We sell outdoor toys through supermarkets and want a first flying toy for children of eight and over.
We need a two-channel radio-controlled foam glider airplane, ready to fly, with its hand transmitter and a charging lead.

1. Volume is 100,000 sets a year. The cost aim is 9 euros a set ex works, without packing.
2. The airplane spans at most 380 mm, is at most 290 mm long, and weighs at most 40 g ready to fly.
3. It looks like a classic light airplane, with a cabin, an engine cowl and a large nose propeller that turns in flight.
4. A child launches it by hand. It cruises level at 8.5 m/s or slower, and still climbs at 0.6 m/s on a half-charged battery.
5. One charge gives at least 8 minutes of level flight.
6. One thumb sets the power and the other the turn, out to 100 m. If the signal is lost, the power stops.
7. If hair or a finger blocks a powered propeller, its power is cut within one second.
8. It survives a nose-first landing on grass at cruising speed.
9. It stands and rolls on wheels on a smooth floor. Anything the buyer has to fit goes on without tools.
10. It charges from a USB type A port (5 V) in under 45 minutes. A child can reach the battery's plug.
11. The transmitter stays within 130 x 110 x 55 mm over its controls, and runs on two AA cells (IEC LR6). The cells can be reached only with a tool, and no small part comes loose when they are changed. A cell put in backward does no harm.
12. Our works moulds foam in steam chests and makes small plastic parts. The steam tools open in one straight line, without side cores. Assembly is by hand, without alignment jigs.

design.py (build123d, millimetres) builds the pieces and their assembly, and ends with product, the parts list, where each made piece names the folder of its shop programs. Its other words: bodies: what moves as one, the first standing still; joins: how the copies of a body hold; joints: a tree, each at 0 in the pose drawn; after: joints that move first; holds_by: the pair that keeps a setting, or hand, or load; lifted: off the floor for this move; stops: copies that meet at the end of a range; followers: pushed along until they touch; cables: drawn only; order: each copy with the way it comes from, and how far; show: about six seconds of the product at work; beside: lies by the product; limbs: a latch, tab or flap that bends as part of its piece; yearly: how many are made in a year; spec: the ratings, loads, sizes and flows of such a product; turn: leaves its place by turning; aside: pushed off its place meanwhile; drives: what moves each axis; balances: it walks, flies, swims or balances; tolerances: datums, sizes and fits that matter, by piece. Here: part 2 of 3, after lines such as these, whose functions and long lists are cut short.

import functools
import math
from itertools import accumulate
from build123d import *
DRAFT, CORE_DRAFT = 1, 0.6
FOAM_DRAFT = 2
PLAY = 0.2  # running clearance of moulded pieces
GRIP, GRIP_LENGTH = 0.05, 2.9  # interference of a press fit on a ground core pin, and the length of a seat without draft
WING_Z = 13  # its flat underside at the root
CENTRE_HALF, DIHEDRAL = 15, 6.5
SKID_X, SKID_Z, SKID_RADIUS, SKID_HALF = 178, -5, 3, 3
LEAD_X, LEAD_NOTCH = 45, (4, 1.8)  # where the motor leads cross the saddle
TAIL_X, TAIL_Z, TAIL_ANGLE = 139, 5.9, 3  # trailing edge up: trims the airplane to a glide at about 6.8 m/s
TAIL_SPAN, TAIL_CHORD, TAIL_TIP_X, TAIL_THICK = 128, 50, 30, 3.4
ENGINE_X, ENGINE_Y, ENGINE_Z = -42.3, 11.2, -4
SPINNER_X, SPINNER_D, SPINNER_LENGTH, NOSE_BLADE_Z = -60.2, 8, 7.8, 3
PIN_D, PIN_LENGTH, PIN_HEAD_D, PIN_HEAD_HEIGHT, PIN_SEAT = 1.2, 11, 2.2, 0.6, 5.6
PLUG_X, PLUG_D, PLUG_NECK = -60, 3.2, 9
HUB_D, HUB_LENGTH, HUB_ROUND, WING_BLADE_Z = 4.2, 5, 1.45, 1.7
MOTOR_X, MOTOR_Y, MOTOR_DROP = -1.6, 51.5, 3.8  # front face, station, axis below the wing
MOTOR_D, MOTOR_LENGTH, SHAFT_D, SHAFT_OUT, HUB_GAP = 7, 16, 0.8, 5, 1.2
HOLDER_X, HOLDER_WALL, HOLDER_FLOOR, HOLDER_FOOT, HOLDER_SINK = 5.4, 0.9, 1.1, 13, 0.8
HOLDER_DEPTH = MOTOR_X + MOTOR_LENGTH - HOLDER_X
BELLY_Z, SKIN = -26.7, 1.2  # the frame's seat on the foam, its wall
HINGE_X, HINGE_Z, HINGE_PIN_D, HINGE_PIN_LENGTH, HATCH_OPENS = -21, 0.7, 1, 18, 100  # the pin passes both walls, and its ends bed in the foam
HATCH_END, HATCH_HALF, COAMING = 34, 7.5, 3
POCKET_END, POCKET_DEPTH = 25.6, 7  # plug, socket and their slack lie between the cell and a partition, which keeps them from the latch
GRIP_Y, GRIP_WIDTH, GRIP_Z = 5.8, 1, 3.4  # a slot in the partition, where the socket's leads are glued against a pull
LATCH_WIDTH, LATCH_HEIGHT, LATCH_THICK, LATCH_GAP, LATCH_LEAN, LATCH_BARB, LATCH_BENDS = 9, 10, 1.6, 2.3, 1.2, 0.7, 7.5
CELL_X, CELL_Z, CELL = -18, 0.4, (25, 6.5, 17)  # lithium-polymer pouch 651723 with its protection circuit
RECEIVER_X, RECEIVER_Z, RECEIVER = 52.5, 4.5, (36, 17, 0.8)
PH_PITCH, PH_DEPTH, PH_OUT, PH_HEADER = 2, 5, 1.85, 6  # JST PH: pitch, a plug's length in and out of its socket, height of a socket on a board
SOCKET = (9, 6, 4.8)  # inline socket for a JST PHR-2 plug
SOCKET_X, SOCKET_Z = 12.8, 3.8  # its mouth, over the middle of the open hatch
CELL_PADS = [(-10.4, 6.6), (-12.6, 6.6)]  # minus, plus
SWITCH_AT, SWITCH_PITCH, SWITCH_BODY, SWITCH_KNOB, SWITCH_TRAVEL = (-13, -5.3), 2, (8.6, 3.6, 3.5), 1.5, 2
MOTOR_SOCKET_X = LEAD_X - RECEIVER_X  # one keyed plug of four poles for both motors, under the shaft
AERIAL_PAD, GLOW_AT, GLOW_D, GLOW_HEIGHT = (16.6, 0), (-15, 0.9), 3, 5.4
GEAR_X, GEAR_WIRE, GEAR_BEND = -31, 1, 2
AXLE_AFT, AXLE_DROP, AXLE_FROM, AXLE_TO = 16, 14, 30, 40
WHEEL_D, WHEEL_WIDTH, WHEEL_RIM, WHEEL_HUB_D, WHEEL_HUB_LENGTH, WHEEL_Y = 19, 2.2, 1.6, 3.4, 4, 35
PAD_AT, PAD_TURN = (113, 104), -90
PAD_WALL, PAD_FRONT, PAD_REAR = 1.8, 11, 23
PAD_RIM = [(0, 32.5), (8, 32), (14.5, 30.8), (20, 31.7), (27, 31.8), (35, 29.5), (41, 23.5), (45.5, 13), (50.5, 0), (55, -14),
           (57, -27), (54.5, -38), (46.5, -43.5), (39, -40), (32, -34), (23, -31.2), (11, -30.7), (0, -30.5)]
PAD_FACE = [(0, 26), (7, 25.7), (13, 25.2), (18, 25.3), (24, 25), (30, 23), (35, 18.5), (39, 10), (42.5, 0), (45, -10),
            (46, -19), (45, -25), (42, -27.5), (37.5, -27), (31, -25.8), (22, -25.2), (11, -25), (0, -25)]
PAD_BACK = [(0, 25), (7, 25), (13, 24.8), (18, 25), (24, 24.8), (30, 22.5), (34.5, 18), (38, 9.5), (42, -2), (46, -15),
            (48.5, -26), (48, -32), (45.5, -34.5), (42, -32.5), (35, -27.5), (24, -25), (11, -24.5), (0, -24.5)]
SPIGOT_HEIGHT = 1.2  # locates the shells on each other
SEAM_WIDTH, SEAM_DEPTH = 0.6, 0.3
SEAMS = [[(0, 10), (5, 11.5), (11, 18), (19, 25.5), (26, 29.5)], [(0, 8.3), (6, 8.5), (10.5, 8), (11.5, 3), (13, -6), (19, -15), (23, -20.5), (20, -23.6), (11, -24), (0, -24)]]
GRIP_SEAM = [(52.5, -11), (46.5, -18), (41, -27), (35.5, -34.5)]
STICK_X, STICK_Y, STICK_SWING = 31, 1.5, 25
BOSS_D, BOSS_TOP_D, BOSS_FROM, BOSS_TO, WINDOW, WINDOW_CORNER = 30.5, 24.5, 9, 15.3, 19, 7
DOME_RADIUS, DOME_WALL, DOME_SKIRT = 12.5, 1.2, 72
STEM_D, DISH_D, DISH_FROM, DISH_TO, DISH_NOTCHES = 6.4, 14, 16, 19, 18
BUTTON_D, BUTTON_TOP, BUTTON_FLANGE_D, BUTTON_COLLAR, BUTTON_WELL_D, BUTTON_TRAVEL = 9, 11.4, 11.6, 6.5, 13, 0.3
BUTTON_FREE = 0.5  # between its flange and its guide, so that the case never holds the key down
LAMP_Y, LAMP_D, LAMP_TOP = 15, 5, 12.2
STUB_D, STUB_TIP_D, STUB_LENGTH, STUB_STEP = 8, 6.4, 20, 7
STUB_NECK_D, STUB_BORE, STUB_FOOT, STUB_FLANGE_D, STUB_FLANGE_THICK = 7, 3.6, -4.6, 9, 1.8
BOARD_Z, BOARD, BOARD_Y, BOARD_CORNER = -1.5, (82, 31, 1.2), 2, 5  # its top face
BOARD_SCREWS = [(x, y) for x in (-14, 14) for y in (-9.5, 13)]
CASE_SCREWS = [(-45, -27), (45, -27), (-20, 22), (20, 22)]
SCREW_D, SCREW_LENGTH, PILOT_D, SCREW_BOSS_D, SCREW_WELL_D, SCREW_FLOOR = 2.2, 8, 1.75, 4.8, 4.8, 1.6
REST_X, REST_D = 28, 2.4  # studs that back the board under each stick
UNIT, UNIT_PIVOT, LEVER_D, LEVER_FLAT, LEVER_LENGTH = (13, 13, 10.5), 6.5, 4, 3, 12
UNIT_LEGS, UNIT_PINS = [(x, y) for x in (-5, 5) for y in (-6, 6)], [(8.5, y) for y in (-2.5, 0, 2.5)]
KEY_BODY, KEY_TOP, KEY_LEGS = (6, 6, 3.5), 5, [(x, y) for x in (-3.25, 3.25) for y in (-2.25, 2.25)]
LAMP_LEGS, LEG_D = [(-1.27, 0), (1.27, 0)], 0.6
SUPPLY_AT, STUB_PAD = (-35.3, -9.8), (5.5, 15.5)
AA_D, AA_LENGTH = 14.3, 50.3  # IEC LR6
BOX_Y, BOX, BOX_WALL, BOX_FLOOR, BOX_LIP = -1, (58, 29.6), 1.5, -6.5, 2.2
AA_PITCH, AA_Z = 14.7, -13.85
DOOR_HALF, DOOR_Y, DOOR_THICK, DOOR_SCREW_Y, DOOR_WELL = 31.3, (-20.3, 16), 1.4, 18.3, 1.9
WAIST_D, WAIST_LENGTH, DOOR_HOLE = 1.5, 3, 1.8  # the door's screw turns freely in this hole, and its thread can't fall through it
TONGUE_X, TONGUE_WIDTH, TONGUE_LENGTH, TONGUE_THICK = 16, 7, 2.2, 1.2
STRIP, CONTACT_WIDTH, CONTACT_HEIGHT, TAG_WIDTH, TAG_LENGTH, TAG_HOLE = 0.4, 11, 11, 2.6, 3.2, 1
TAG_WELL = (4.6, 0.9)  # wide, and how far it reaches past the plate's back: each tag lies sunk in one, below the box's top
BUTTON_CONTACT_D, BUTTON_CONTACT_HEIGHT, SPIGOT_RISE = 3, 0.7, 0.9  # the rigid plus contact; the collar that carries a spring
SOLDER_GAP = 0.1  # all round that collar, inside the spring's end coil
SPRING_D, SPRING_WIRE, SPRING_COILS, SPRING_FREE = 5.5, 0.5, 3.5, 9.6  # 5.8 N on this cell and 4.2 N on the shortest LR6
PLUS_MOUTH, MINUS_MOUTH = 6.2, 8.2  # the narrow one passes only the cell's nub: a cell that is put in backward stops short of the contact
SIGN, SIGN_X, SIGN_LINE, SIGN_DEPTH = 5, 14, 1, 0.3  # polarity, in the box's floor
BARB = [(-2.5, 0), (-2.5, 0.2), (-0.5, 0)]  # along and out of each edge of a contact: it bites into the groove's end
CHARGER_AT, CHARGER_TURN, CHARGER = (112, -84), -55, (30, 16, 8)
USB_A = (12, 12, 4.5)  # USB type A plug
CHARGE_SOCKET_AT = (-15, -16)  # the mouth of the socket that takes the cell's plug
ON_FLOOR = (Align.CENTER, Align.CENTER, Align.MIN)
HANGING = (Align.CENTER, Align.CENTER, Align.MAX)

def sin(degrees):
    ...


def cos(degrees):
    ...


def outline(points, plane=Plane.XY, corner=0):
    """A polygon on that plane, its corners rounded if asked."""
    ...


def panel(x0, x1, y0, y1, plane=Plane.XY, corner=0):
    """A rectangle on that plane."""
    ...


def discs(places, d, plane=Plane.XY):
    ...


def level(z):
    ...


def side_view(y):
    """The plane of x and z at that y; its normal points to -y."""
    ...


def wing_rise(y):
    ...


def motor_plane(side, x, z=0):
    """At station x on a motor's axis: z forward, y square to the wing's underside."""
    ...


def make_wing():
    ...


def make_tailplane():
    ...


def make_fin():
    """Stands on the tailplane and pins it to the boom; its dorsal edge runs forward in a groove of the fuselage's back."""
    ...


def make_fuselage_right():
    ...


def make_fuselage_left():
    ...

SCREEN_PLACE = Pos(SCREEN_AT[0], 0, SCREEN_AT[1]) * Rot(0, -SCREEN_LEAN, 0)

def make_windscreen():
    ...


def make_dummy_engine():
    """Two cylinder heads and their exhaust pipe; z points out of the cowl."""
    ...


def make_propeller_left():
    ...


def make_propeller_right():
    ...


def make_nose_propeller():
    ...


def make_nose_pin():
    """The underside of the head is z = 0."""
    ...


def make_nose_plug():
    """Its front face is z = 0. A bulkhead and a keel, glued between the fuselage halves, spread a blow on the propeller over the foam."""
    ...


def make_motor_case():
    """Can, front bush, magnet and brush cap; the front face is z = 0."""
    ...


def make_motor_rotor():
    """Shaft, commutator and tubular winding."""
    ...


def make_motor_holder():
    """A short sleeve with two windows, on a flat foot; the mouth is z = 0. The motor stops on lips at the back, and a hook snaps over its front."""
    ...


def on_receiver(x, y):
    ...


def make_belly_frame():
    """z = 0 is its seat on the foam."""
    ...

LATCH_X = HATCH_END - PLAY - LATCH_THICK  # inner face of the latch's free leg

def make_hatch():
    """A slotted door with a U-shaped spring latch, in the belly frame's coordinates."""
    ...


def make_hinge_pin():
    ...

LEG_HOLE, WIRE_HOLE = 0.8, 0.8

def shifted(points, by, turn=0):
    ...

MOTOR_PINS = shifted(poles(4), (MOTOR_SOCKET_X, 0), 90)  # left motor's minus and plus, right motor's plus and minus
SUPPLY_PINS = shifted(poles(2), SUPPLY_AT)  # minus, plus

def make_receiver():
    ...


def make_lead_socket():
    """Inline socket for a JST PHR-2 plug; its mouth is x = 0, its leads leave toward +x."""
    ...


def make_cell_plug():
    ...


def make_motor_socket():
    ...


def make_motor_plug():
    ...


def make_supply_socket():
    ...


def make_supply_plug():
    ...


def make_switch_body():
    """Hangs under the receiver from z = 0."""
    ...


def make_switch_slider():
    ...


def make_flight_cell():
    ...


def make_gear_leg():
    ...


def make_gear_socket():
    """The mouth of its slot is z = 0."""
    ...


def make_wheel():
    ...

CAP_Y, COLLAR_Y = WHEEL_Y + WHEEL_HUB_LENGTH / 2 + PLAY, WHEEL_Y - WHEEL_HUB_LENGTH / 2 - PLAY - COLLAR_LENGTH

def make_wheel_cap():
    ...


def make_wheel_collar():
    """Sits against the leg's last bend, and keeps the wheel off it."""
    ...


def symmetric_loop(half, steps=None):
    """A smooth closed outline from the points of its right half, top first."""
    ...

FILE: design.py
def pad_contour(inset, z, flat=PAD_RIM, share=0):
    """The case's outline at height z: the rim, set in by inset, drawn that share of the way toward the flat."""
    rim = [Vector(-PAD_RIM[1][0], PAD_RIM[1][1]), *map(Vector, PAD_RIM), Vector(-PAD_RIM[-2][0], PAD_RIM[-2][1])]
    points = []
    for before, here, after, top in zip(rim, rim[1:], rim[2:], flat):
        along = (after - here).normalized() + (here - before).normalized()
        start = here + Vector(along.Y, -along.X).normalized() * inset
        points.append(tuple(start + (Vector(top) - start) * share))
    with BuildSketch(level(z)) as sketch:
        make_face(symmetric_loop(points, PAD_RIM).edges())
    return sketch.sketch


@functools.cache
def pad_body(way, inset):
    """The front (1) or rear (-1) half of the case as a solid, less inset all over."""
    flat, height = (PAD_FACE, PAD_FRONT) if way > 0 else (PAD_BACK, PAD_REAR)
    sections = [pad_contour(inset, way * (height - inset) * sin(angle) / sin(84), flat, (0.1 * sin(angle) + 1 - cos(angle)) / (0.1 * sin(84) + 1 - cos(84)))
                for angle in (0, 14, 28, 42, 56, 70, 84)]
    with BuildPart() as half:
        loft(sections)
    return half.part


def pad_seams():
    """The lines that run over the front shell."""
    with BuildSketch(level(2.5)) as lines:
        with BuildLine(mode=Mode.PRIVATE):
            vee = Spline(*[(-x, y) for x, y in reversed(SEAMS[0][1:])], *SEAMS[0])
            grips = [Spline(*[(side * x, y) for x, y in GRIP_SEAM]) for side in (-1, 1)]
            shield = symmetric_loop(SEAMS[1])
        for line in (vee, *grips, *shield.edges()):
            trace(line, SEAM_WIDTH)
    with BuildPart() as seams:
        extrude(lines.sketch, PAD_FRONT, dir=(0, 0, 1))
        add(pad_body(1, SEAM_DEPTH), mode=Mode.SUBTRACT)
    return seams.part


STICKS = [(-STICK_X, STICK_Y), (STICK_X, STICK_Y)]
PIVOT_Z = BOARD_Z + UNIT_PIVOT
STUB_Y = PAD_RIM[0][1]


def stub_notch():
    return discs([(0, 0)], STUB_NECK_D + 0.1, side_view(STUB_Y + 1))


def make_front_shell():
    under = PAD_FRONT - PAD_WALL
    with BuildPart() as room:
        add(pad_body(1, PAD_WALL))
        extrude(discs(CASE_SCREWS, SCREW_BOSS_D), PAD_FRONT, taper=-DRAFT, mode=Mode.SUBTRACT)
    with BuildPart() as shell:
        add(pad_body(1, 0))
        add(pad_seams(), mode=Mode.SUBTRACT)
        with Locations(*[(x, y, BOSS_FROM) for x, y in STICKS]):
            Cone(BOSS_D / 2, BOSS_TOP_D / 2, BOSS_TO - BOSS_FROM, align=ON_FLOOR)
        fillet(shell.edges().group_by(Axis.Z)[-1], 1)
        extrude(discs(STICKS, BOSS_D, level(BOSS_FROM)), -5, taper=-5)
        add(room.part, mode=Mode.SUBTRACT)

        # Stick windows over the domes
        with Locations(*[(x, y, PIVOT_Z) for x, y in STICKS]):
            Sphere(DOME_RADIUS + 0.6, mode=Mode.SUBTRACT)
        with BuildSketch(level(under)):
            with Locations(*STICKS):
                RectangleRounded(WINDOW, WINDOW, WINDOW_CORNER)
        extrude(amount=BOSS_TO, mode=Mode.SUBTRACT)

        # Button guide, lamp window, posts of the board
        extrude(discs([(0, 0)], BUTTON_WELL_D, level(under)), BUTTON_COLLAR - under, taper=FOAM_DRAFT)
        extrude(discs([(0, 0)], BUTTON_D + 2 * PLAY, level(BUTTON_COLLAR)), PAD_FRONT, taper=CORE_DRAFT, mode=Mode.SUBTRACT)
        with Locations((0, 0, PAD_FRONT)):
            Cone(BUTTON_D / 2, BUTTON_WELL_D / 2, 1.2, align=HANGING, mode=Mode.SUBTRACT)
        extrude(discs([(0, LAMP_Y)], LAMP_D + 2 * PLAY, level(under)), PAD_WALL, mode=Mode.SUBTRACT)
        extrude(discs(BOARD_SCREWS, SCREW_BOSS_D + 0.3, level(under)), BOARD_Z - under, taper=DRAFT)
        extrude(discs(BOARD_SCREWS, PILOT_D, level(BOARD_Z)), under - BOARD_Z, taper=CORE_DRAFT, mode=Mode.SUBTRACT)
        extrude(discs(CASE_SCREWS, PILOT_D), under - 0.6, taper=CORE_DRAFT, mode=Mode.SUBTRACT)
        extrude(stub_notch(), PAD_WALL + 2, mode=Mode.SUBTRACT)
    return shell.part


def door_outline(grow, z):
    with BuildSketch(level(z)) as sketch:
        add(panel(-DOOR_HALF - grow, DOOR_HALF + grow, DOOR_Y[0] - grow, DOOR_Y[1] + grow, corner=2 + grow))
        with Locations((0, DOOR_SCREW_Y)):
            RectangleRounded(8.4 + 2 * grow, 8.4 + 2 * grow, 3.5 + grow)
    return sketch.sketch


AA_YS = [BOX_Y - AA_PITCH / 2, BOX_Y + AA_PITCH / 2]
CONTACT_X = BOX[0] / 2 - 0.3  # back of the contact plates
CONTACT_TOP = AA_Z + CONTACT_HEIGHT / 2
PLUS_X = CONTACT_X - STRIP - BUTTON_CONTACT_HEIGHT  # where a cell's nub bears
SPRING_FITTED = PLUS_X + CONTACT_X - STRIP - AA_LENGTH
PLUS_ENDS = [(-1, AA_YS[0]), (1, AA_YS[1])]  # end of the box, and cell
LEDGE_Z = DOOR_THICK - PAD_REAR
DOOR_SEAT_Z = DOOR_WELL + 1.2 - PAD_REAR


def tag_well(y, reach):
    return panel(-BOX[0] / 2 - BOX_WALL - 1, reach - CONTACT_X, y - TAG_WELL[0] / 2, y + TAG_WELL[0] / 2, level(CONTACT_TOP))


def cell_sign(plus, y):
    """A cell's outline with its nub, a plus and a minus."""
    length, width = 2 * (SIGN_X + SIGN + 1), 2 * SIGN
    with BuildSketch(level(BOX_FLOOR)) as sign:
        with Locations((0, y)):
            RectangleRounded(length, width, 1.5)
            Rectangle(length - 2 * SIGN_LINE, width - 2 * SIGN_LINE, mode=Mode.SUBTRACT)
        with Locations((plus * (length / 2 + 0.5), y)):
            Rectangle(2, 4)
        with Locations((-SIGN_X, y), (SIGN_X, y)):
            Rectangle(SIGN, SIGN_LINE)
        with Locations((plus * SIGN_X, y)):
            Rectangle(SIGN_LINE, SIGN)
    return sign.sketch


def make_rear_shell():
    under, x1, y0, y1 = PAD_WALL - PAD_REAR, BOX[0] / 2, BOX_Y - BOX[1] / 2, BOX_Y + BOX[1] / 2
    with BuildPart() as room:
        add(pad_body(-1, PAD_WALL))
        extrude(discs(CASE_SCREWS, SCREW_WELL_D + 2.6), -PAD_REAR, taper=-CORE_DRAFT, mode=Mode.SUBTRACT)
    with BuildPart() as shell:
        add(pad_body(-1, 0))
        add(room.part, mode=Mode.SUBTRACT)
        extrude(discs(CASE_SCREWS, SCREW_WELL_D + 2.4), SPIGOT_HEIGHT, taper=DRAFT)
        extrude(discs(CASE_SCREWS, SCREW_BOSS_D + 0.1), SPIGOT_HEIGHT, taper=-8, mode=Mode.SUBTRACT)
        extrude(stub_notch(), PAD_WALL + 2, mode=Mode.SUBTRACT)
        extrude(discs(CASE_SCREWS, SCREW_WELL_D, level(-SCREW_FLOOR)), -PAD_REAR, taper=-CORE_DRAFT, mode=Mode.SUBTRACT)
        extrude(discs(CASE_SCREWS, SCREW_D + PLAY), -SCREW_FLOOR, mode=Mode.SUBTRACT)

        # Battery box, open to the back
        extrude(door_outline(BOX_WALL, under), LEDGE_Z + BOX_WALL - under)
        extrude(panel(-x1 - BOX_WALL, x1 + BOX_WALL, y0 - BOX_WALL, y1 + BOX_WALL, level(BOX_FLOOR + BOX_WALL), 1.5), under - BOX_FLOOR - BOX_WALL, taper=-CORE_DRAFT)
        extrude(discs([(-REST_X, STICK_Y), (REST_X, STICK_Y)], REST_D, level(BOX_FLOOR + BOX_WALL)), BOARD_Z - BOARD[2] - 0.3 - BOX_FLOOR - BOX_WALL, taper=FOAM_DRAFT)
        extrude(discs([(0, DOOR_SCREW_Y)], 9.6, level(under)), DOOR_SEAT_Z + BOX_WALL - under)
        extrude(discs([(0, DOOR_SCREW_Y)], SCREW_BOSS_D, level(DOOR_SEAT_Z)), SCREW_LENGTH + 0.9, taper=DRAFT)
        extrude(panel(-1.4, 1.4, y1 + 1, DOOR_SCREW_Y, level(DOOR_SEAT_Z)), SCREW_LENGTH + 0.8, taper=DRAFT)
        extrude(door_outline(PLAY, -PAD_REAR), DOOR_THICK, mode=Mode.SUBTRACT)
        extrude(panel(-x1 + BOX_LIP, x1 - BOX_LIP, y0, y1, level(BOX_FLOOR)), -PAD_REAR, taper=-CORE_DRAFT, mode=Mode.SUBTRACT)
        extrude(discs([(0, DOOR_SCREW_Y)], 7.2, level(LEDGE_Z)), DOOR_SEAT_Z - LEDGE_Z, mode=Mode.SUBTRACT)
        extrude(discs([(0, DOOR_SCREW_Y)], PILOT_D, level(DOOR_SEAT_Z)), SCREW_LENGTH - 0.4, taper=CORE_DRAFT, mode=Mode.SUBTRACT)
        for side in (-1, 1):
            a, b = side * TONGUE_X - TONGUE_WIDTH / 2 - 0.3, side * TONGUE_X + TONGUE_WIDTH / 2 + 0.3
            extrude(panel(a, b, DOOR_Y[0] - PLAY, y0 + 1, level(LEDGE_Z)), TONGUE_THICK + 1, mode=Mode.SUBTRACT)
            extrude(panel(a, b, DOOR_Y[0] - BOX_WALL - 1, DOOR_Y[0], level(under)), BOX_WALL, mode=Mode.SUBTRACT)

        # Grooves for the contacts: two single ones at -x, the bridge at +x
        for side, y, width in ((-1, AA_YS[0], CONTACT_WIDTH), (-1, AA_YS[1], CONTACT_WIDTH), (1, BOX_Y, CONTACT_WIDTH + AA_PITCH)):
            groove = sorted((side * (CONTACT_X - STRIP - 0.1), side * CONTACT_X))
            extrude(panel(*groove, y - (width - GRIP) / 2, y + (width - GRIP) / 2, level(CONTACT_TOP)), -PAD_REAR, taper=-CORE_DRAFT, mode=Mode.SUBTRACT)

        # Mouths to the contacts, with a low rib between them at the bridge, and the polarity in the floor
        extrude(panel(x1 - 3, CONTACT_X - 0.1, *AA_YS, level(AA_Z + 2.5)), -PAD_REAR, taper=-CORE_DRAFT, mode=Mode.SUBTRACT)
        for plus, y in PLUS_ENDS:
            for side, width in ((plus, PLUS_MOUTH), (-plus, MINUS_MOUTH)):
                mouth = sorted((side * (x1 - 3), side * (CONTACT_X - 0.1)))
                extrude(panel(*mouth, y - width / 2, y + width / 2, level(BOX_FLOOR)), -PAD_REAR, taper=-CORE_DRAFT, mode=Mode.SUBTRACT)
            extrude(cell_sign(plus, y), SIGN_DEPTH, mode=Mode.SUBTRACT)
            extrude(tag_well(y, TAG_WELL[1]), BOX_FLOOR + BOX_WALL - CONTACT_TOP, taper=-DRAFT, mode=Mode.SUBTRACT)
    return shell.part


def make_battery_door():
    """In the transmitter's coordinates: two tongues at one edge, a sunk captive screw at the other."""
    with BuildPart() as door:
        extrude(door_outline(0, -PAD_REAR), DOOR_THICK)
        extrude(discs([(0, DOOR_SCREW_Y)], 6.8, level(LEDGE_Z)), DOOR_SEAT_Z - LEDGE_Z)
        extrude(discs([(0, DOOR_SCREW_Y)], SCREW_WELL_D - 0.2, level(-PAD_REAR)), DOOR_WELL, mode=Mode.SUBTRACT)
        extrude(discs([(0, DOOR_SCREW_Y)], DOOR_HOLE, level(-PAD_REAR)), 5, mode=Mode.SUBTRACT)
        edge, under = DOOR_Y[0], PAD_WALL - PAD_REAR + 0.15
        tongue = [(edge + 2, LEDGE_Z), (edge + 2, under + TONGUE_THICK), (edge - TONGUE_LENGTH, under + TONGUE_THICK), (edge - TONGUE_LENGTH, under + 0.4),
                  (edge - 0.9, under), (edge, under), (edge, LEDGE_Z)]
        for side in (-1, 1):
            extrude(outline(tongue, Plane.YZ.offset(side * TONGUE_X)), TONGUE_WIDTH / 2, both=True)
        with BuildSketch(level(-PAD_REAR)):
            with Locations((0, 9)), GridLocations(0, 2, 1, 4):
                SlotOverall(14, 1)
        extrude(amount=0.3, mode=Mode.SUBTRACT)
    return door.part


SPIGOT_D = SPRING_D - 2 * (SPRING_WIRE + SOLDER_GAP)
TAG_HOLE_Y = CONTACT_HEIGHT / 2 + TAG_LENGTH - 1.3


def contact(buttons, spigots, tag):
    """A plate in the xy plane, with an embossed button for a cell's nub or a drawn collar for a spring at each x; the cells lie above it."""
    half, r, rise = CONTACT_WIDTH / 2 + max(map(abs, buttons + spigots)), BUTTON_CONTACT_D / 2, BUTTON_CONTACT_HEIGHT
    with BuildPart() as plate:
        with BuildSketch():
            RectangleRounded(2 * half, CONTACT_HEIGHT, 0.5)
            for side in (-1, 1):
                add(outline([(side * (half + out), along) for along, out in BARB][::side]))
            if tag:
                add(panel(-TAG_WIDTH / 2, TAG_WIDTH / 2, 0, CONTACT_HEIGHT / 2 + TAG_LENGTH, corner=0.5))
                add(discs([(0, TAG_HOLE_Y)], TAG_HOLE), mode=Mode.SUBTRACT)
        extrude(amount=STRIP)
        for x in buttons:
            for z, mode in ((STRIP, Mode.ADD), (0, Mode.SUBTRACT)):
                with Locations((x, 0, z)):
                    Cone(r + rise, r, rise, align=ON_FLOOR, mode=mode)
        for x in spigots:
            extrude(discs([(x, 0)], SPIGOT_D), STRIP + SPIGOT_RISE)
            extrude(discs([(x, 0)], SPIGOT_D - STRIP), STRIP + SPIGOT_RISE, mode=Mode.SUBTRACT)
    return plate.part


def make_cell_contact():
    return contact([0], [], tag=True)


def make_spring_contact():
    return contact([], [0], tag=True)


def make_bridge_contact():
    return contact([-AA_PITCH / 2], [AA_PITCH / 2], tag=False)


def make_cell_spring():
    with BuildPart() as spring:
        Cylinder(SPRING_D / 2, SPRING_FITTED, align=ON_FLOOR)
        Cylinder(SPRING_D / 2 - SPRING_WIRE, SPRING_FITTED, align=ON_FLOOR, mode=Mode.SUBTRACT)
    return spring.part


def lever_section(grow, z):
    with BuildSketch(level(z)) as sketch:
        Circle((LEVER_D + grow) / 2)
        Rectangle(2 * LEVER_D, LEVER_FLAT + grow, mode=Mode.INTERSECT)
    return sketch.sketch


def make_stick_cap():
    """Dome, stem and notched thumb dish about the stick's pivot."""
    outer, inner, stem, rim = DOME_RADIUS, DOME_RADIUS - DOME_WALL, STEM_D / 2, DISH_D / 2
    with BuildPart() as cap:
        with BuildSketch(Plane.XZ):
            with BuildLine():
                skirt = outer * cos(DOME_SKIRT)
                hem = [(math.sqrt(r * r - skirt * skirt), skirt) for r in (inner, outer)]
                neck = [(stem, math.sqrt(r * r - stem * stem)) for r in (inner, outer)]
                Polyline((0, DISH_TO - 0.8), (0, 6.6), (stem - 0.1, 6.6), neck[0])
                RadiusArc(neck[0], hem[0], inner)
                Line(*hem)
                RadiusArc(hem[1], neck[1], -outer)
                Polyline(neck[1], (stem, DISH_FROM - 0.8), (rim, DISH_FROM), (rim, DISH_TO - 1.4), (rim - 2.4, DISH_TO), (rim - 3, DISH_TO))
                RadiusArc((rim - 3, DISH_TO), (0, DISH_TO - 0.8), 10.4)
            make_face()
        revolve(axis=Axis.Z)
        with BuildPart(mode=Mode.PRIVATE) as notch:
            extrude(outline([(rim - 2.6, DISH_TO + 0.1), (rim - 2.6, DISH_TO - 0.25), (rim + 0.1, DISH_TO - 1.8), (rim + 0.1, DISH_TO + 0.1)], Plane.XZ), 0.3, both=True)
        with PolarLocations(0, DISH_NOTCHES):
            add(notch.part, mode=Mode.SUBTRACT)
        extrude(lever_section(-GRIP, 6), LEVER_LENGTH - 6, mode=Mode.SUBTRACT)
        extrude(discs([(0, 0)], LEVER_FLAT - 0.4, level(LEVER_LENGTH)), 4.2, taper=DRAFT, mode=Mode.SUBTRACT)
    return cap.part


def make_stick_case():
    """The stick unit's frame and potentiometer, standing on z = 0; the lever swings about x."""
    length, width, height = UNIT
    foot = LEVER_FLAT / 2
    with BuildPart() as case:
        Box(length, width, height, align=ON_FLOOR)
        extrude(panel(length / 2, length / 2 + 3, -4.5, 4.5), height - 1)
        fan = [(side * (foot * cos(STICK_SWING) + run * sin(STICK_SWING)), UNIT_PIVOT - foot * sin(STICK_SWING) + run * cos(STICK_SWING)) for side, run in ((-1, 0), (1, 0), (1, 7), (-1, 7))]
        extrude(outline(fan, Plane.YZ), LEVER_D / 2 + 0.1, both=True, mode=Mode.SUBTRACT)
        extrude(discs([(0, UNIT_PIVOT)], 5.4, Plane.YZ), LEVER_D / 2 + 0.1, both=True, mode=Mode.SUBTRACT)
        extrude(discs([(0, UNIT_PIVOT)], 3.1, Plane.YZ), length / 2 - 0.5, both=True, mode=Mode.SUBTRACT)
        extrude(discs(UNIT_LEGS + UNIT_PINS, LEG_D), -2.4)
    return case.part


def make_stick_lever():
    with BuildPart() as lever:
        extrude(discs([(0, 0)], 3, Plane.YZ), UNIT[0] / 2 - 0.6, both=True)
        extrude(discs([(0, 0)], 5, Plane.YZ), LEVER_D / 2, both=True)
        extrude(lever_section(0, 0), LEVER_LENGTH)
        chamfer(lever.edges().group_by(Axis.Z)[-1], 0.3)
    return lever.part


def make_button():
    """In the transmitter's coordinates: its flange keeps it under the guide, its post stands on the key."""
    r, post, foot, flange = BUTTON_D / 2, 1.2, BOARD_Z + KEY_TOP, BUTTON_COLLAR - BUTTON_FREE
    with BuildPart() as button:
        section = [(0, foot), (post - 0.1, foot), (post, BUTTON_TOP - 1.7), (r - 1.3, BUTTON_TOP - 1.7), (r - 1.2, flange - 1), (BUTTON_FLANGE_D / 2, flange - 1),
                   (BUTTON_FLANGE_D / 2, flange), (r + 0.05, flange), (r, BUTTON_TOP - 0.5), (r - 0.5, BUTTON_TOP), (r - 1.2, BUTTON_TOP), (r - 1.7, BUTTON_TOP - 0.4), (0, BUTTON_TOP - 0.5)]
        revolve(outline(section, Plane.XZ), Axis.Z)
    return button.part


def make_key_body():
    with BuildPart() as key:
        Box(*KEY_BODY, align=ON_FLOOR)
        with Locations((0, 0, KEY_BODY[2])):
            Cylinder(1.8, 2 + BUTTON_TRAVEL, align=HANGING, mode=Mode.SUBTRACT)
        for x, y in KEY_LEGS:
            extrude(discs([(x, y)], LEG_D, level(1.5)), -4)
    return key.part


def make_key_plunger():
    with BuildPart() as plunger:
        extrude(discs([(0, 0)], 3.5, level(KEY_BODY[2] - 2)), KEY_TOP - KEY_BODY[2] + 2)
    return plunger.part


def led(d, height, flange_z):
    with BuildPart() as lamp:
        Cylinder(d / 2, height, align=ON_FLOOR)
        fillet(lamp.edges().sort_by(Axis.Z)[-1], d / 2 - 0.1)
        extrude(discs([(0, 0)], d + 0.8, level(flange_z)), 1)
        extrude(discs(LAMP_LEGS, LEG_D), -2.4)
    return lamp.part


def make_lamp():
    """A 5 mm LED on its spacer, standing on z = 0."""
    return led(LAMP_D, LAMP_TOP - BOARD_Z, 5)


def make_status_lamp():
    return led(GLOW_D, GLOW_HEIGHT, 0)


def make_antenna_stub():
    """z = 0 at the case's outside; its neck is trapped in the notch between the shells."""
    r, tip, neck, bore, inside = STUB_D / 2, STUB_TIP_D / 2, STUB_NECK_D / 2, STUB_BORE / 2, STUB_FOOT + STUB_FLANGE_THICK
    with BuildPart() as stub:
        with BuildSketch(Plane.XZ) as section:
            add(outline([(0, STUB_LENGTH), (tip, STUB_LENGTH), (r - 0.5, STUB_STEP + 0.4), (r - 0.15, STUB_STEP), (r, 0.1), (neck, 0.1), (neck, inside), (STUB_FLANGE_D / 2, inside),
                         (STUB_FLANGE_D / 2, STUB_FOOT), (bore, STUB_FOOT), (bore - 0.3, STUB_LENGTH - 1.8), (0, STUB_LENGTH - 1.8)]))
            fillet(section.vertices().group_by(Axis.Y)[-1].sort_by(Axis.X)[-1], 2.4)
        revolve(axis=Axis.Z)
    return stub.part


STICK_TURNS = [180, 90]  # throttle swings fore and aft, steering sideways


def make_transmitter_board():
    length, width, thick = BOARD
    legs = KEY_LEGS + SUPPLY_PINS + shifted(LAMP_LEGS, (0, LAMP_Y))
    for stick, turn in zip(STICKS, STICK_TURNS):
        legs += shifted(UNIT_LEGS + UNIT_PINS, stick, turn)
    with BuildPart() as board:
        extrude(panel(-length / 2, length / 2, BOARD_Y - width / 2, BOARD_Y + width / 2, corner=BOARD_CORNER), thick)
        extrude(discs(BOARD_SCREWS, SCREW_D + PLAY), thick, mode=Mode.SUBTRACT)
        extrude(discs(legs, LEG_HOLE), thick, mode=Mode.SUBTRACT)
        extrude(discs([STUB_PAD], WIRE_HOLE), thick, mode=Mode.SUBTRACT)
    return board.part


def make_aa_cell():
    with BuildPart() as cell:
        Cylinder(AA_D / 2, AA_LENGTH - 1.2, align=ON_FLOOR)
        chamfer(cell.edges().filter_by(GeomType.CIRCLE), 0.45)
        Cylinder(2.55, AA_LENGTH, align=ON_FLOOR)
    return cell.part


def pan_screw(shank):
    """A cross-recessed pan head on a shank, given as radius and z from the head to the tip."""
    with BuildPart() as screw:
        Cylinder(2.1, 1.83, align=ON_FLOOR)
        fillet(screw.edges().sort_by(Axis.Z)[-1], 0.9)
        with Locations((0, 0, 1.83)), PolarLocations(0, 2, angular_range=180):
            Box(2.2, 0.5, 0.9, align=HANGING, mode=Mode.SUBTRACT)
        revolve(outline([(0, 0), *shank, (0, -SCREW_LENGTH)], Plane.XZ), Axis.Z)
    return screw.part


def make_case_screw():
    return pan_screw([(SCREW_D / 2, 0), (SCREW_D / 2, 1.76 - SCREW_LENGTH), (0.2, -SCREW_LENGTH)])


def make_door_screw():
    """Waisted under its head: once it has been turned through the door, it stays there."""
    return pan_screw([(WAIST_D / 2, 0), (WAIST_D / 2, -WAIST_LENGTH), (SCREW_D / 2, -WAIST_LENGTH), (SCREW_D / 2, 0.5 - SCREW_LENGTH), (WAIST_D / 2, -SCREW_LENGTH)])


def make_charger():
    """The plug points along +x from the origin."""
    with BuildPart() as charger:
        Box(*CHARGER, align=(Align.MAX, Align.CENTER, Align.MIN))
        fillet(charger.edges(), 1.5)
        with Locations((0, 0, CHARGER[2] / 2)):
            Box(*USB_A, align=(Align.MIN, Align.CENTER, Align.CENTER))
        extrude(panel(0.3 - USB_A[1] / 2, USB_A[1] / 2 - 0.3, CHARGER[2] / 2, (CHARGER[2] + USB_A[2]) / 2 - 0.3, Plane.YZ.offset(USB_A[0])), -9, mode=Mode.SUBTRACT)
        with Locations((USB_A[0] - 6, 0, (CHARGER[2] + USB_A[2]) / 2)), GridLocations(0, 5.5, 1, 2):
            Box(2, 2.5, 1, mode=Mode.SUBTRACT)
    return charger.part


# ---------------------------------------------------------------- Places

GEAR_Z = BELLY_Z - SKIN
AXLE_X, AXLE_Z = GEAR_X + AXLE_AFT, GEAR_Z - AXLE_DROP
WHEELBASE = math.hypot(SKID_X - AXLE_X, SKID_Z - AXLE_Z)
STANCE = math.degrees(math.atan2(SKID_Z - AXLE_Z, SKID_X - AXLE_X) + math.asin((WHEEL_D / 2 - SKID_RADIUS) / WHEELBASE))  # on both wheels and the skid
AIRFRAME = Pos(0, 0, WHEEL_D / 2 + AXLE_X * sin(STANCE) - AXLE_Z * cos(STANCE)) * Rot(0, STANCE, 0)
TAIL = AIRFRAME * Pos(TAIL_X, 0, TAIL_Z) * Rot(0, -TAIL_ANGLE, 0)
BELLY = AIRFRAME * Pos(0, 0, BELLY_Z)
ON_RECEIVER = BELLY * Pos(RECEIVER_X, 0, RECEIVER_Z)
ON_SOCKET = BELLY * Pos(SOCKET_X, 0, SOCKET_Z)
PAD = Pos(*PAD_AT, PAD_REAR) * Rot(0, 0, PAD_TURN)
UNITS = [PAD * Pos(x, y, BOARD_Z) * Rot(0, 0, turn) for (x, y), turn in zip(STICKS, STICK_TURNS)]
IN_SOCKET = Plane((0, -SOCKET[2] / 2, PH_HEADER), x_dir=(0, 0, -1), z_dir=(0, 1, 0)).location  # a plug in a socket on a board
MOTOR_SOCKET = ON_RECEIVER * Pos(MOTOR_SOCKET_X, 0, RECEIVER[2]) * Rot(0, 0, 90)
SUPPLY_SOCKET = PAD * Pos(*SUPPLY_AT, BOARD_Z - BOARD[2]) * Rot(180, 0, 0)
BAG = Pos(*CHARGER_AT) * Rot(0, 0, CHARGER_TURN)
SIDES = (-1, 1)  # left, right


def on_nose(x):
    return AIRFRAME * Plane((x, 0, 0), x_dir=(0, 1, 0), z_dir=(-1, 0, 0)).location


def on_motor(side, x):
    return AIRFRAME * motor_plane(side, x, WING_Z).location


def on_axle(side, y):
    return AIRFRAME * Pos(AXLE_X, side * y, AXLE_Z) * Rot(-side * 90, 0, 0)


def on_box_end(side, y):
    return PAD * Plane((side * CONTACT_X, y, AA_Z), x_dir=(0, -side, 0), z_dir=(-side, 0, 0)).location


def from_back(x, y, z):
    return PAD * Pos(x, y, z) * Rot(180, 0, 0)


def point(place, x=0, y=0, z=0):
    return [round(v, 4) for v in (place * Pos(x, y, z)).position]


def way(place, x, y, z):
    return [round(v, 6) for v in ((place * Pos(x, y, z)).position - place.position).normalized()]

def lead(place, d, colour, *steps):
    """A wire through (point, direction) pairs that are given in that frame."""
    return {"d": d, "finish": f"{colour} plastic", "through": [["airframe", point(place, *at), way(place, *heading)] for at, heading in steps]}


def motor_lead(side, pole, colour):
    """From the brush cap along the wing's underside and over the saddle to its plug; a loop in the cabin lets the plug reach out of the belly."""
    shift, (x, y) = 1.4 * pole - 0.7, on_receiver(*MOTOR_PINS[(1 - pole) if side < 0 else (2 + pole)])
    inboard, plug = (0, -side * cos(DIHEDRAL), -sin(DIHEDRAL)), BELLY_Z + RECEIVER_Z + RECEIVER[2] + PH_HEADER + PH_OUT
    cap = motor_plane(side, MOTOR_X + MOTOR_LENGTH, WING_Z).from_local_coords((side * 2 * shift, 0, 0))
    return lead(AIRFRAME, 0.6, colour, (tuple(cap), (1, 0, 0)), ((cap.X + 3.1 + shift, side * 46, cap.Z - 0.2), (0, -side, 0)),
                ((27 + shift, side * 33, WING_Z + wing_rise(33) - 0.5), (1, *inboard[1:])), ((LEAD_X + shift, side * 16, WING_Z - 0.7), (0, -side, 0)),
                ((LEAD_X + shift, side * 7, WING_Z - 0.8), (0, -side, 0)), ((LEAD_X + shift, y, WING_Z - 5), (0, 0, -1)),
                ((LEAD_X - 6, y, 3.5), (-1, 0, 0)), ((LEAD_X - 30, y, 0), (0, 0, -1)), ((LEAD_X - 6, y, -3.5), (1, 0, 0)),
                ((x, y, plug + 5), (0, 0, -1)), ((x, y, plug), (0, 0, -1)))


def cell_lead(pole, colour):
    """From the cell's protection circuit once round the pocket to its plug, which so reaches 35 mm out of the hatch."""
    start, y, z, axis, lane = CELL_X + CELL[0], (pole - 0.5) * PH_PITCH, 1.8 + pole, SOCKET_Z + SOCKET[2] / 2, HATCH_HALF - 2.9 + 1.8 * pole
    return lead(BELLY, 0.9, colour, ((start, 0, z), (1, 0, 0)), ((start + 9, -4.8, z), (1, 0, 0)), ((POCKET_END - 3.6, 0, z), (0, 1, 0)), ((start + 10, lane, z + 1.4), (-1, 0, 0.3)),
                ((SOCKET_X - PH_OUT, lane, 4.4 + 1.2 * pole), (-1, 0, 0.2)), ((start + 1.1, (lane + y) / 2, 5 + 1.2 * pole), (0, -1, 0.1)), ((SOCKET_X - PH_OUT, y, axis), (1, 0, 0)))


def socket_lead(pole, colour):
    """From the socket once round the pocket, through the partition's slot and past the latch to the receiver."""
    (x, y), tail, board = on_receiver(*CELL_PADS[pole]), SOCKET_X + SOCKET[0], RECEIVER_Z + RECEIVER[2]
    start, lane, low, slot = (pole - 0.5) * PH_PITCH, (pole - 0.5) * PH_PITCH - 5.6, 0.8, GRIP_Z + 0.5 + pole
    return lead(BELLY, 0.9, colour, ((tail, start, SOCKET_Z + SOCKET[2] / 2), (1, 0, 0)), ((tail + 2.8, start - 2.8, 5 + 1.2 * pole), (0, -1, 0)), ((tail, lane, 5), (-1, 0, -0.1)),
                ((SOCKET_X, lane, 4), (-1, 0, -0.3)), ((SOCKET_X - 3.5 + pole, 0, low), (0, 1, 0)), ((SOCKET_X + 5, GRIP_Y - pole, low), (1, 0, 0)),
                ((POCKET_END, GRIP_Y, slot), (1, 0, 0)), ((POCKET_END + SKIN, GRIP_Y, slot), (1, 0, 0)), ((HATCH_END + 2, GRIP_Y, board + 2.6 + pole), (1, 0, 0.3)),
                ((x - 3, y, board + 3 + pole), (1, 0, 0)), ((x, y, board), (0, 0, -1)))


def box_lead(pole, colour):
    """From a contact's tag to the supply plug, with a loop in the left grip that lets the shells lie open side by side."""
    (x, y), plug, lane = SUPPLY_PINS[pole], BOARD_Z - BOARD[2] - PH_HEADER - PH_OUT, -40.5 - 1.2 * pole
    tag = (-CONTACT_X, AA_YS[1 - pole], AA_Z + TAG_HOLE_Y)
    return lead(PAD, 0.8, colour, (tag, (-1, 0, 0)), ((-31.5 - 2 * (1 - pole), tag[1] + 3, -7), (0, 1, 0)), ((-37, tag[1] + 7, -8), (-1, 0, -0.2)), ((lane, -8, -9), (0, -1, 0)),
                ((lane, -22, -11), (0, -1, -0.2)), ((x - 2, -27, -13), (1, 0, -0.2)), ((x, y - 4, plug - 3.5), (0, 1, 0)), ((x, y, plug), (0, 0, 1)))


def charge_lead(side):
    """One core of the twin lead from the charger round to its socket."""
    apart, (x, y) = side * 0.7, CHARGE_SOCKET_AT
    return lead(BAG, 1.3, "black", ((-CHARGER[0], apart, CHARGER[2] / 2), (-1, 0, 0)), ((-46 - apart, y / 2, 1.2), (0, -1, 0)), ((x - SOCKET[0], y - apart, SOCKET[2] / 2), (1, 0, 0)))


if __name__ == "__main__":
    engine, holder, motor_case, motor_rotor = make_dummy_engine(), make_motor_holder(), make_motor_case(), make_motor_rotor()
    wheel, wheel_cap, wheel_collar, aa_cell, cell_spring = make_wheel(), make_wheel_cap(), make_wheel_collar(), make_aa_cell(), make_cell_spring()
    stick_case, stick_lever, stick_cap = make_stick_case(), make_stick_lever(), make_stick_cap()
    case_screw, lead_socket = make_case_screw(), make_lead_socket()
    assembly = Compound(children=[
        AIRFRAME * make_fuselage_right(),  # Fuselage right-1
        AIRFRAME * make_fuselage_left(),  # Fuselage left-1
        AIRFRAME * Pos(0, 0, WING_Z) * make_wing(),  # Wing-1
        TAIL * make_tailplane(),  # Tailplane-1
        TAIL * Pos(0, 0, TAIL_THICK) * make_fin(),  # Fin-1
        AIRFRAME * SCREEN_PLACE * make_windscreen(),  # Windscreen-1
        *[AIRFRAME * Pos(ENGINE_X, side * ENGINE_Y, ENGINE_Z) * Rot(-side * 90, 0, 0) * engine for side in SIDES],  # Dummy engine
        on_nose(PLUG_X) * Rot(0, 0, 180) * make_nose_plug(),  # Nose plug-1
        on_nose(SPINNER_X) * make_nose_propeller(),  # Nose propeller-1
        on_nose(SPINNER_X - PIN_SEAT - PLAY) * make_nose_pin(),  # Nose pin-1
        *[on_motor(side, HOLDER_X) * holder for side in SIDES],  # Motor holder
        *[on_motor(side, MOTOR_X) * motor_case for side in SIDES],  # Motor case
        *[on_motor(side, MOTOR_X) * motor_rotor for side in SIDES],  # Motor rotor
        on_motor(-1, MOTOR_X - HUB_GAP) * Rot(0, 0, -DIHEDRAL) * make_propeller_left(),  # Propeller left-1
        on_motor(1, MOTOR_X - HUB_GAP) * Rot(0, 0, DIHEDRAL) * make_propeller_right(),  # Propeller right-1
        BELLY * make_belly_frame(),  # Belly frame-1
        BELLY * make_hatch(),  # Hatch-1
        BELLY * Pos(HINGE_X, 0, HINGE_Z) * Rot(90, 0, 0) * make_hinge_pin(),  # Hinge pin-1
        ON_RECEIVER * make_receiver(),  # Receiver-1
        ON_RECEIVER * Pos(*SWITCH_AT) * make_switch_body(),  # Switch body-1
        ON_RECEIVER * Pos(SWITCH_AT[0] - SWITCH_TRAVEL / 2, SWITCH_AT[1]) * make_switch_slider(),  # Switch slider-1
        ON_RECEIVER * Pos(*GLOW_AT) * Rot(180, 0, 0) * make_status_lamp(),  # Status lamp-1
        MOTOR_SOCKET * make_motor_socket(),  # Motor socket-1
        MOTOR_SOCKET * IN_SOCKET * make_motor_plug(),  # Motor plug-1
        ON_SOCKET * lead_socket,  # Lead socket-1
        ON_SOCKET * make_cell_plug(),  # Cell plug-1
        BELLY * Pos(CELL_X, 0, CELL_Z) * make_flight_cell(),  # Flight cell-1
        AIRFRAME * Pos(GEAR_X, 0, GEAR_Z) * make_gear_socket(),  # Gear socket-1
        AIRFRAME * Pos(GEAR_X, 0, GEAR_Z) * make_gear_leg(),  # Gear leg-1
        *[on_axle(side, WHEEL_Y) * wheel for side in SIDES],  # Wheel
        *[on_axle(side, CAP_Y) * wheel_cap for side in SIDES],  # Wheel cap
        *[on_axle(side, COLLAR_Y) * wheel_collar for side in SIDES],  # Wheel collar
        PAD * make_rear_shell(),  # Rear shell-1
        PAD * make_front_shell(),  # Front shell-1
        PAD * make_battery_door(),  # Battery door-1
        PAD * Pos(0, STUB_Y, 0) * Rot(-90, 0, 0) * make_antenna_stub(),  # Antenna stub-1
        PAD * make_button(),  # Button-1
        PAD * Pos(0, 0, BOARD_Z - BOARD[2]) * make_transmitter_board(),  # Transmitter board-1
        PAD * Pos(0, 0, BOARD_Z) * make_key_body(),  # Key body-1
        PAD * Pos(0, 0, BOARD_Z) * make_key_plunger(),  # Key plunger-1
        PAD * Pos(0, LAMP_Y, BOARD_Z) * make_lamp(),  # Lamp-1
        *[unit * stick_case for unit in UNITS],  # Stick case
        *[unit * Pos(0, 0, UNIT_PIVOT) * stick_lever for unit in UNITS],  # Stick lever
        *[unit * Pos(0, 0, UNIT_PIVOT) * stick_cap for unit in UNITS],  # Stick cap
        SUPPLY_SOCKET * make_supply_socket(),  # Supply socket-1
        SUPPLY_SOCKET * IN_SOCKET * make_supply_plug(),  # Supply plug-1
        on_box_end(-1, AA_YS[0]) * make_cell_contact(),  # Cell contact-1
        on_box_end(-1, AA_YS[1]) * make_spring_contact(),  # Spring contact-1
        on_box_end(1, BOX_Y) * make_bridge_contact(),  # Bridge contact-1
        *[on_box_end(-plus, y) * Pos(0, 0, STRIP) * cell_spring for plus, y in PLUS_ENDS],  # Cell spring
        *[PAD * Pos(plus * (PLUS_X - AA_LENGTH), y, AA_Z) * Rot(0, plus * 90, 0) * aa_cell for plus, y in PLUS_ENDS],  # AA cell
        *[from_back(x, y, -SCREW_FLOOR) * case_screw for x, y in CASE_SCREWS],  # Case screw
        *[from_back(x, y, BOARD_Z - BOARD[2]) * case_screw for x, y in BOARD_SCREWS],  # Case screw
        from_back(0, DOOR_SCREW_Y, DOOR_WELL - PAD_REAR) * make_door_screw(),  # Door screw-1
        BAG * make_charger(),  # Charger-1
        BAG * Pos(*CHARGE_SOCKET_AT) * Rot(0, 0, 180) * lead_socket,  # Lead socket-2
    ])

YELLOW, BLACK, RED = "#f2c800 plastic", "#161616 plastic", "#c01818 plastic"
MOTOR = "coreless motor 0716, 3.7 V 2.4 W, 40,000 rpm unloaded, shaft 0.8, two sintered bushes"
STICK = "thumb stick unit 10 kOhm, 3.3 V, with its own centring spring"
SWITCH = "slide switch SPDT 12 V 0.3 A, with its own detent"
KEY = "tactile switch 6 x 6 x 5, 12 V 50 mA, with its own spring"
AFT, RIGHT, UP = way(AIRFRAME, 1, 0, 0), way(AIRFRAME, 0, 1, 0), way(AIRFRAME, 0, 0, 1)
FORE, LEFT, DOWN = way(AIRFRAME, -1, 0, 0), way(AIRFRAME, 0, -1, 0), way(AIRFRAME, 0, 0, -1)
FACE, BACK = [0, 0, 1], [0, 0, -1]
HATCH_ASIDE = {part: [60 * v for v in DOWN] for part in ("Hatch-1", "latch")}
CONTACTS = ["Cell contact-1", "Spring contact-1", "Bridge contact-1"]


def made(name, material, finish, **more):
    return {name: {"folder": name.lower().replace(" ", "_"), "material": material, "finish": finish, **more}}


def bought(name, what, material, finish, grams, **more):
    return {name: {"bought": what, "material": material, "finish": finish, "grams": grams, **more}}


def copies(name, count):
    return [f"{name}-{k + 1}" for k in range(count)]


def put(what, side=None, travel=30):
    return {"put": what if isinstance(what, list) else [what], **({"from": side, "travel": travel} if side else {})}


product = {
    "name": "FX-803 radio-controlled foam airplane with transmitter",
    "yearly": 100000,
    "pieces": {
        **made("Fuselage right", "foam", YELLOW), **made("Fuselage left", "foam", YELLOW),
        **made("Wing", "foam", YELLOW), **made("Tailplane", "foam", YELLOW), **made("Fin", "foam", YELLOW),
        **made("Windscreen", "PVC", BLACK), **made("Dummy engine", "ABS", BLACK),
        **made("Nose plug", "ABS", BLACK), **made("Nose propeller", "PA6", BLACK), **made("Nose pin", "stainless steel 304", "stainless steel"),
        **made("Motor holder", "ABS", BLACK), **made("Propeller left", "PA6", BLACK), **made("Propeller right", "PA6", BLACK),
        **bought("Motor case", MOTOR, "steel", "nickel", 2.4), **bought("Motor rotor", MOTOR, "steel", "steel", 0.6),
        **made("Belly frame", "ABS", BLACK), **made("Hatch", "PP", BLACK),
        **bought("Hinge pin", f"dowel pin {HINGE_PIN_D} x {HINGE_PIN_LENGTH}, stainless", "stainless steel 304", "stainless steel", 0.1),
        **made("Receiver", "FR4", "green"),
        **bought("Switch body", SWITCH, "steel", "nickel", 0.2), **bought("Switch slider", SWITCH, "PA6", BLACK, 0.03),
        **bought("Status lamp", "red LED lamp 3 mm, 2 V 3 mA", "PC", RED, 0.1),
        **bought("Motor socket", "JST B4B-PH-K socket, 4 poles 2 A", "PA6", "white plastic", 0.25),
        **bought("Motor plug", "JST PHR-4 plug with crimped contacts, 4 poles 2 A", "PA6", "white plastic", 0.2),
        **bought("Lead socket", "PH 2.0 inline socket with solid pins, 2 poles 4 A", "PA6", "white plastic", 0.2),
        **bought("Cell plug", "PH 2.0 plug for flight cells, 2 poles 4 A", "PA6", "white plastic", 0.1),
        **bought("Flight cell", "lithium-polymer cell 651723, 3.7 V 150 mAh 20C, with protection circuit, PTC thermistor and pull tab", "aluminium", "silver", 4.5),
        **made("Gear socket", "ABS", BLACK), **made("Gear leg", "stainless spring steel 301", "stainless steel"),
        **made("Wheel", "PP", BLACK), **made("Wheel cap", "TPE", BLACK), **made("Wheel collar", "TPE", BLACK),
        **made("Rear shell", "ABS", BLACK), **made("Front shell", "ABS", BLACK), **made("Battery door", "ABS", BLACK),
        **made("Antenna stub", "ABS", BLACK), **made("Button", "ABS", BLACK), **made("Stick cap", "ABS", BLACK),
        **made("Transmitter board", "FR4", "green"),
        **bought("Key body", KEY, "PA6", BLACK, 0.2), **bought("Key plunger", KEY, "PA6", BLACK, 0.04),
        **bought("Lamp", "red LED lamp 5 mm on spacer, 2 V 5 mA", "PC", RED, 0.35),
        **bought("Stick case", STICK, "steel", "nickel", 3), **bought("Stick lever", STICK, "acetal (POM)", "white plastic", 0.4),
        **bought("Supply socket", "JST B2B-PH-K socket, 2 poles 2 A", "PA6", "white plastic", 0.15),
        **bought("Supply plug", "JST PHR-2 plug with crimped contacts, 2 poles 2 A", "PA6", "white plastic", 0.1),
        **made("Cell contact", "steel DC01", "nickel"), **made("Spring contact", "steel DC01", "nickel"), **made("Bridge contact", "steel DC01", "nickel"),
        **made("Cell spring", "spring steel", "nickel"),
        **bought("Door screw", "captive pan-head screw for plastics 2.2 x 8, waisted to 1.5", "steel", "zinc steel", 0.3,
                 threads=[{"male": True, "d": SCREW_D, "pitch": -1, "from": [0, 0, -WAIST_LENGTH], "to": [0, 0, -SCREW_LENGTH]}]),
        **bought("Charger", "USB charger 5 V for one lithium-polymer cell, 4.2 V 0.3 A", "ABS", BLACK, 5),
        "AA cell": {"bought": "CELL AA", "grams": 23}, "Case screw": {"bought": "TAPPING 2.2x8"},
    },
    "bodies": {
        "airframe": ["Fuselage right-1", "Fuselage left-1", "Wing-1"],
        "left propeller": ["Motor rotor-1", "Propeller left-1"], "right propeller": ["Motor rotor-2", "Propeller right-1"],
        "nose propeller": ["Nose propeller-1"], "left wheel": ["Wheel-1"], "right wheel": ["Wheel-2"],
        "hatch": ["Hatch-1"], "power switch": ["Switch slider-1"],
        "throttle stick": ["Stick lever-1", "Stick cap-1"], "steering stick": ["Stick lever-2", "Stick cap-2"],
        "power button": ["Button-1"], "key": ["Key plunger-1"],
    },
    "joins": [
        ["Fuselage left-1", "Fuselage right-1", "glue"],
        *[[piece, half, "glue"] for piece in ("Wing-1", "Tailplane-1", "Fin-1", "Windscreen-1", "Nose plug-1", "Belly frame-1", "Gear socket-1") for half in ("Fuselage left-1", "Fuselage right-1")],
        ["Fin-1", "Tailplane-1", "glue"], ["Dummy engine-1", "Fuselage left-1", "glue"], ["Dummy engine-2", "Fuselage right-1", "glue"],
        ["Nose pin-1", "Nose plug-1", "press"],
        *[[holder, "Wing-1", "glue"] for holder in copies("Motor holder", 2)],
        *[[f"Motor case-{k}", f"Motor holder-{k}", "press"] for k in (1, 2)],  # pushed in on three ribs until the hook snaps over it
        ["Propeller left-1", "Motor rotor-1", "press"], ["Propeller right-1", "Motor rotor-2", "press"],
        ["Receiver-1", "Belly frame-1", "glue"],
        *[[part, "Receiver-1", "solder"] for part in ("Switch body-1", "Status lamp-1", "Motor socket-1")],
        ["Cell plug-1", "Lead socket-1", "press"], ["Motor plug-1", "Motor socket-1", "press"], ["Supply plug-1", "Supply socket-1", "press"],  # held by their contacts' friction and parted by hand
        ["Gear leg-1", "Gear socket-1", "press"],  # sprung into its slot and pulled out by hand
        *[[contact, "Rear shell-1", "press"] for contact in CONTACTS],
        ["Cell spring-1", "Bridge contact-1", "solder"], ["Cell spring-2", "Spring contact-1", "solder"],  # the end coil round its collar, lead-free, before the contact goes in
        *[[cap, "Gear leg-1", "press"] for cap in copies("Wheel cap", 2) + copies("Wheel collar", 2)],
        *[[part, "Transmitter board-1", "solder"] for part in ("Key body-1", "Lamp-1", "Supply socket-1", *copies("Stick case", 2))],
        *[[f"Stick cap-{k}", f"Stick lever-{k}", "press"] for k in (1, 2)],
    ],
    "joints": [
        {"name": "left propeller", "type": "hinge", "on": "airframe", "moves": "left propeller", "at": point(on_motor(-1, MOTOR_X)), "axis": AFT},
        {"name": "right propeller", "type": "hinge", "on": "airframe", "moves": "right propeller", "at": point(on_motor(1, MOTOR_X)), "axis": FORE},
        {"name": "nose propeller", "type": "hinge", "on": "airframe", "moves": "nose propeller", "at": point(on_nose(SPINNER_X), z=NOSE_BLADE_Z), "axis": FORE},
        {"name": "left wheel", "type": "hinge", "on": "airframe", "moves": "left wheel", "at": point(on_axle(-1, WHEEL_Y)), "axis": LEFT},
        {"name": "right wheel", "type": "hinge", "on": "airframe", "moves": "right wheel", "at": point(on_axle(1, WHEEL_Y)), "axis": LEFT},
        {"name": "hatch", "type": "hinge", "on": "airframe", "moves": "hatch", "at": point(BELLY, HINGE_X, 0, HINGE_Z), "axis": RIGHT, "range": [0, HATCH_OPENS],
         "after": {"latch": LATCH_BENDS}, "holds_by": ["latch", "Belly frame-1"], "lifted": True},
        {"name": "power switch", "type": "slide", "on": "airframe", "moves": "power switch", "at": point(ON_RECEIVER, *SWITCH_AT, -2), "axis": AFT, "range": [0, SWITCH_TRAVEL],
         "holds_by": ["Switch slider-1", "Switch body-1"]},
        *[{"name": name, "type": "hinge", "on": "airframe", "moves": f"{name} stick", "at": point(unit, z=UNIT_PIVOT), "axis": way(unit, 1, 0, 0), "range": [-STICK_SWING, STICK_SWING],
           "holds_by": [f"Stick lever-{k + 1}", f"Stick case-{k + 1}"]} for k, (name, unit) in enumerate(zip(("throttle", "steering"), UNITS))],
        {"name": "power button", "type": "slide", "on": "airframe", "moves": "power button", "at": point(PAD, z=BUTTON_COLLAR), "axis": BACK, "range": [-BUTTON_FREE, BUTTON_TRAVEL],
         "holds_by": "hand"},
        {"name": "key", "type": "slide", "on": "airframe", "moves": "key", "at": point(PAD, z=BOARD_Z + KEY_BODY[2]), "axis": BACK, "range": [0, BUTTON_TRAVEL],
         "holds_by": ["Key plunger-1", "Key body-1"]},
    ],
    "followers": [{"joint": "key", "between": ["Key plunger-1", "Button-1"], "toward": -1}],
    "limbs": [{"name": "latch", "of": "Hatch-1", "box": [[LATCH_X - LATCH_LEAN - 0.3, -LATCH_WIDTH / 2 - 0.3, -SKIN - 2], [HATCH_END + 1, LATCH_WIDTH / 2 + 0.3, LATCH_HEIGHT - 1.2]],
               "at": point(BELLY, LATCH_X - LATCH_LEAN + LATCH_THICK / 2, 0, LATCH_HEIGHT - 1.2), "axis": RIGHT, "range": [0, LATCH_BENDS]}],
    "stops": [
        *[{"joint": "hatch", "at": at, "between": ["Hatch-1", "Belly frame-1"]} for at in (0, HATCH_OPENS)],
        *[{"joint": "power switch", "at": at, "between": ["Switch slider-1", "Switch body-1"]} for at in (0, SWITCH_TRAVEL)],
        *[{"joint": name, "at": at, "between": [f"Stick lever-{k + 1}", f"Stick case-{k + 1}"]} for k, name in enumerate(("throttle", "steering")) for at in (-STICK_SWING, STICK_SWING)],
        {"joint": "power button", "at": -BUTTON_FREE, "between": ["Button-1", "Front shell-1"]},
        {"joint": "key", "at": BUTTON_TRAVEL, "between": ["Key plunger-1", "Key body-1"]},
    ],
    # Direct drive: on 3.7 V the motor gives 0.43 mN m at 25,000 rpm, and 1.17 mN m stalled. On the cell, full throttle turns its propeller
    #   of 36 mm pitch at 21,000 rpm with 0.64 A. Each gives 0.085 N of thrust at rest and 0.057 N in flight.
    "drives": [{"joint": name, "by": [f"Motor case-{k + 1}", f"Motor rotor-{k + 1}"], "rated": 0.00043, "peak": 0.00117, "speed": 150000, "brake": False}
               for k, name in enumerate(("left propeller", "right propeller"))],
    "balances": True,
    # The bores that grip a motor's shaft and its can are held evenly about their size, so that the widest still grips.
    "tolerances": {
        **{f"Propeller {name}": {"features": [{"at": [0, 0, WING_BLADE_Z], "d": SHAFT_D - GRIP, "size": [-0.03, 0.03]}]} for name in ("left", "right")},
        "Motor holder": {"features": [{"at": [0, 0, GRIP_LENGTH / 2 - HOLDER_DEPTH], "d": MOTOR_D - GRIP, "size": [-0.045, 0.045]}]},
    },
    "beside": ["Rear shell-1", "Charger-1", "Lead socket-2"],
    # Airplane rails: the cell's 3.7 V (3 A at most, cut by its protection circuit) through plug and socket to J1 and both motors;
    #   switch SW1 feeds regulator U3, which gives 3.0 V (30 mA) to controller U1 and radio U2.
    #   Left motor: 0.64 A, 1.54 A stalled; MOSFET Q1 with diode D1 and shunt R6; clockwise seen from the front, red (+) and blue leads on poles 2 and 1 of socket J2.
    #   Right motor: the same; Q2 with D2 and R7; anticlockwise, white (+) and black leads on poles 3 and 4. Glue holds the leads under the wing. The aerial is on J4.
    #   U1 reads both shunts and the cell's voltage in each pulse: a motor that for half a second takes a fifth more than a free, cold one at that throttle
    #   (over 0.24 A a volt at full throttle, 0.3 at half) is blocked, and both stop until the throttle has been shut.
    #   No brake, encoder or stop button: with SW1 off, R1 and R2 hold both MOSFETs shut; a shut throttle or a lost signal stops the motors too.
    # Transmitter rail: two AA cells, 3 V (30 mA), red and black leads to the plug in socket J1, then resettable fuse F1 and reverse diode D2;
    #   both sticks and the power key are inputs of U1, which drives lamp and radio. The aerial is on J2 and ends free in the stub.
    "cables": [
        motor_lead(-1, 0, "red"), motor_lead(-1, 1, "blue"), motor_lead(1, 0, "white"), motor_lead(1, 1, "black"),
        cell_lead(0, "black"), cell_lead(1, "red"), socket_lead(0, "black"), socket_lead(1, "red"),
        lead(ON_RECEIVER, 0.7, "white", ((*AERIAL_PAD, 0), (0, 0, -1)), ((*AERIAL_PAD, -6), (0, 0, -1)), ((AERIAL_PAD[0] + 3, 0, -8.4), (1, 0, 0.1)), ((AERIAL_PAD[0] + 24, 0, -4), (1, 0, 0.2))),
        box_lead(0, "black"), box_lead(1, "red"),
        lead(PAD, 0.7, "white", ((*STUB_PAD, BOARD_Z), (0, 0, 1)), ((STUB_PAD[0] - 1.5, STUB_PAD[1] + 4, 2.5), (-0.5, 1, 0)), ((0, STUB_Y - 5, 0), (0, 1, 0)), ((0, STUB_Y + 12, 0), (0, 1, 0))),
        charge_lead(-1), charge_lead(1),
    ],
    "order": [
        {"group": "receiver", "steps": [put("Receiver-1"), put("Status lamp-1", DOWN, 8), put(["Switch body-1", "Switch slider-1"], DOWN, 8), put("Motor socket-1", UP, 8)]},
        {"group": "belly", "steps": [
            put("Belly frame-1"), put("@receiver", UP, 12),
            {**put("Hatch-1"), "turn": {"at": point(BELLY, HATCH_END, 0, 0), "axis": LEFT, "angle": 4}, "path": [[0.9 * v for v in FORE], [14 * v for v in DOWN]]},
            put("Hinge pin-1", LEFT, 18)]},
        # Motors, propellers and the nose pin are pressed on an anvil, before any of them meets the foam.
        *[{"group": f"{name} drive", "steps": [put(f"Motor holder-{k}"), put([f"Motor case-{k}", f"Motor rotor-{k}"], FORE, 20), put(f"Propeller {name}-1", FORE, 10)]}
          for k, name in ((1, "left"), (2, "right"))],
        {"group": "nose", "steps": [put("Nose plug-1"), put("Nose propeller-1", FORE, 15), put("Nose pin-1", FORE, 15)]},
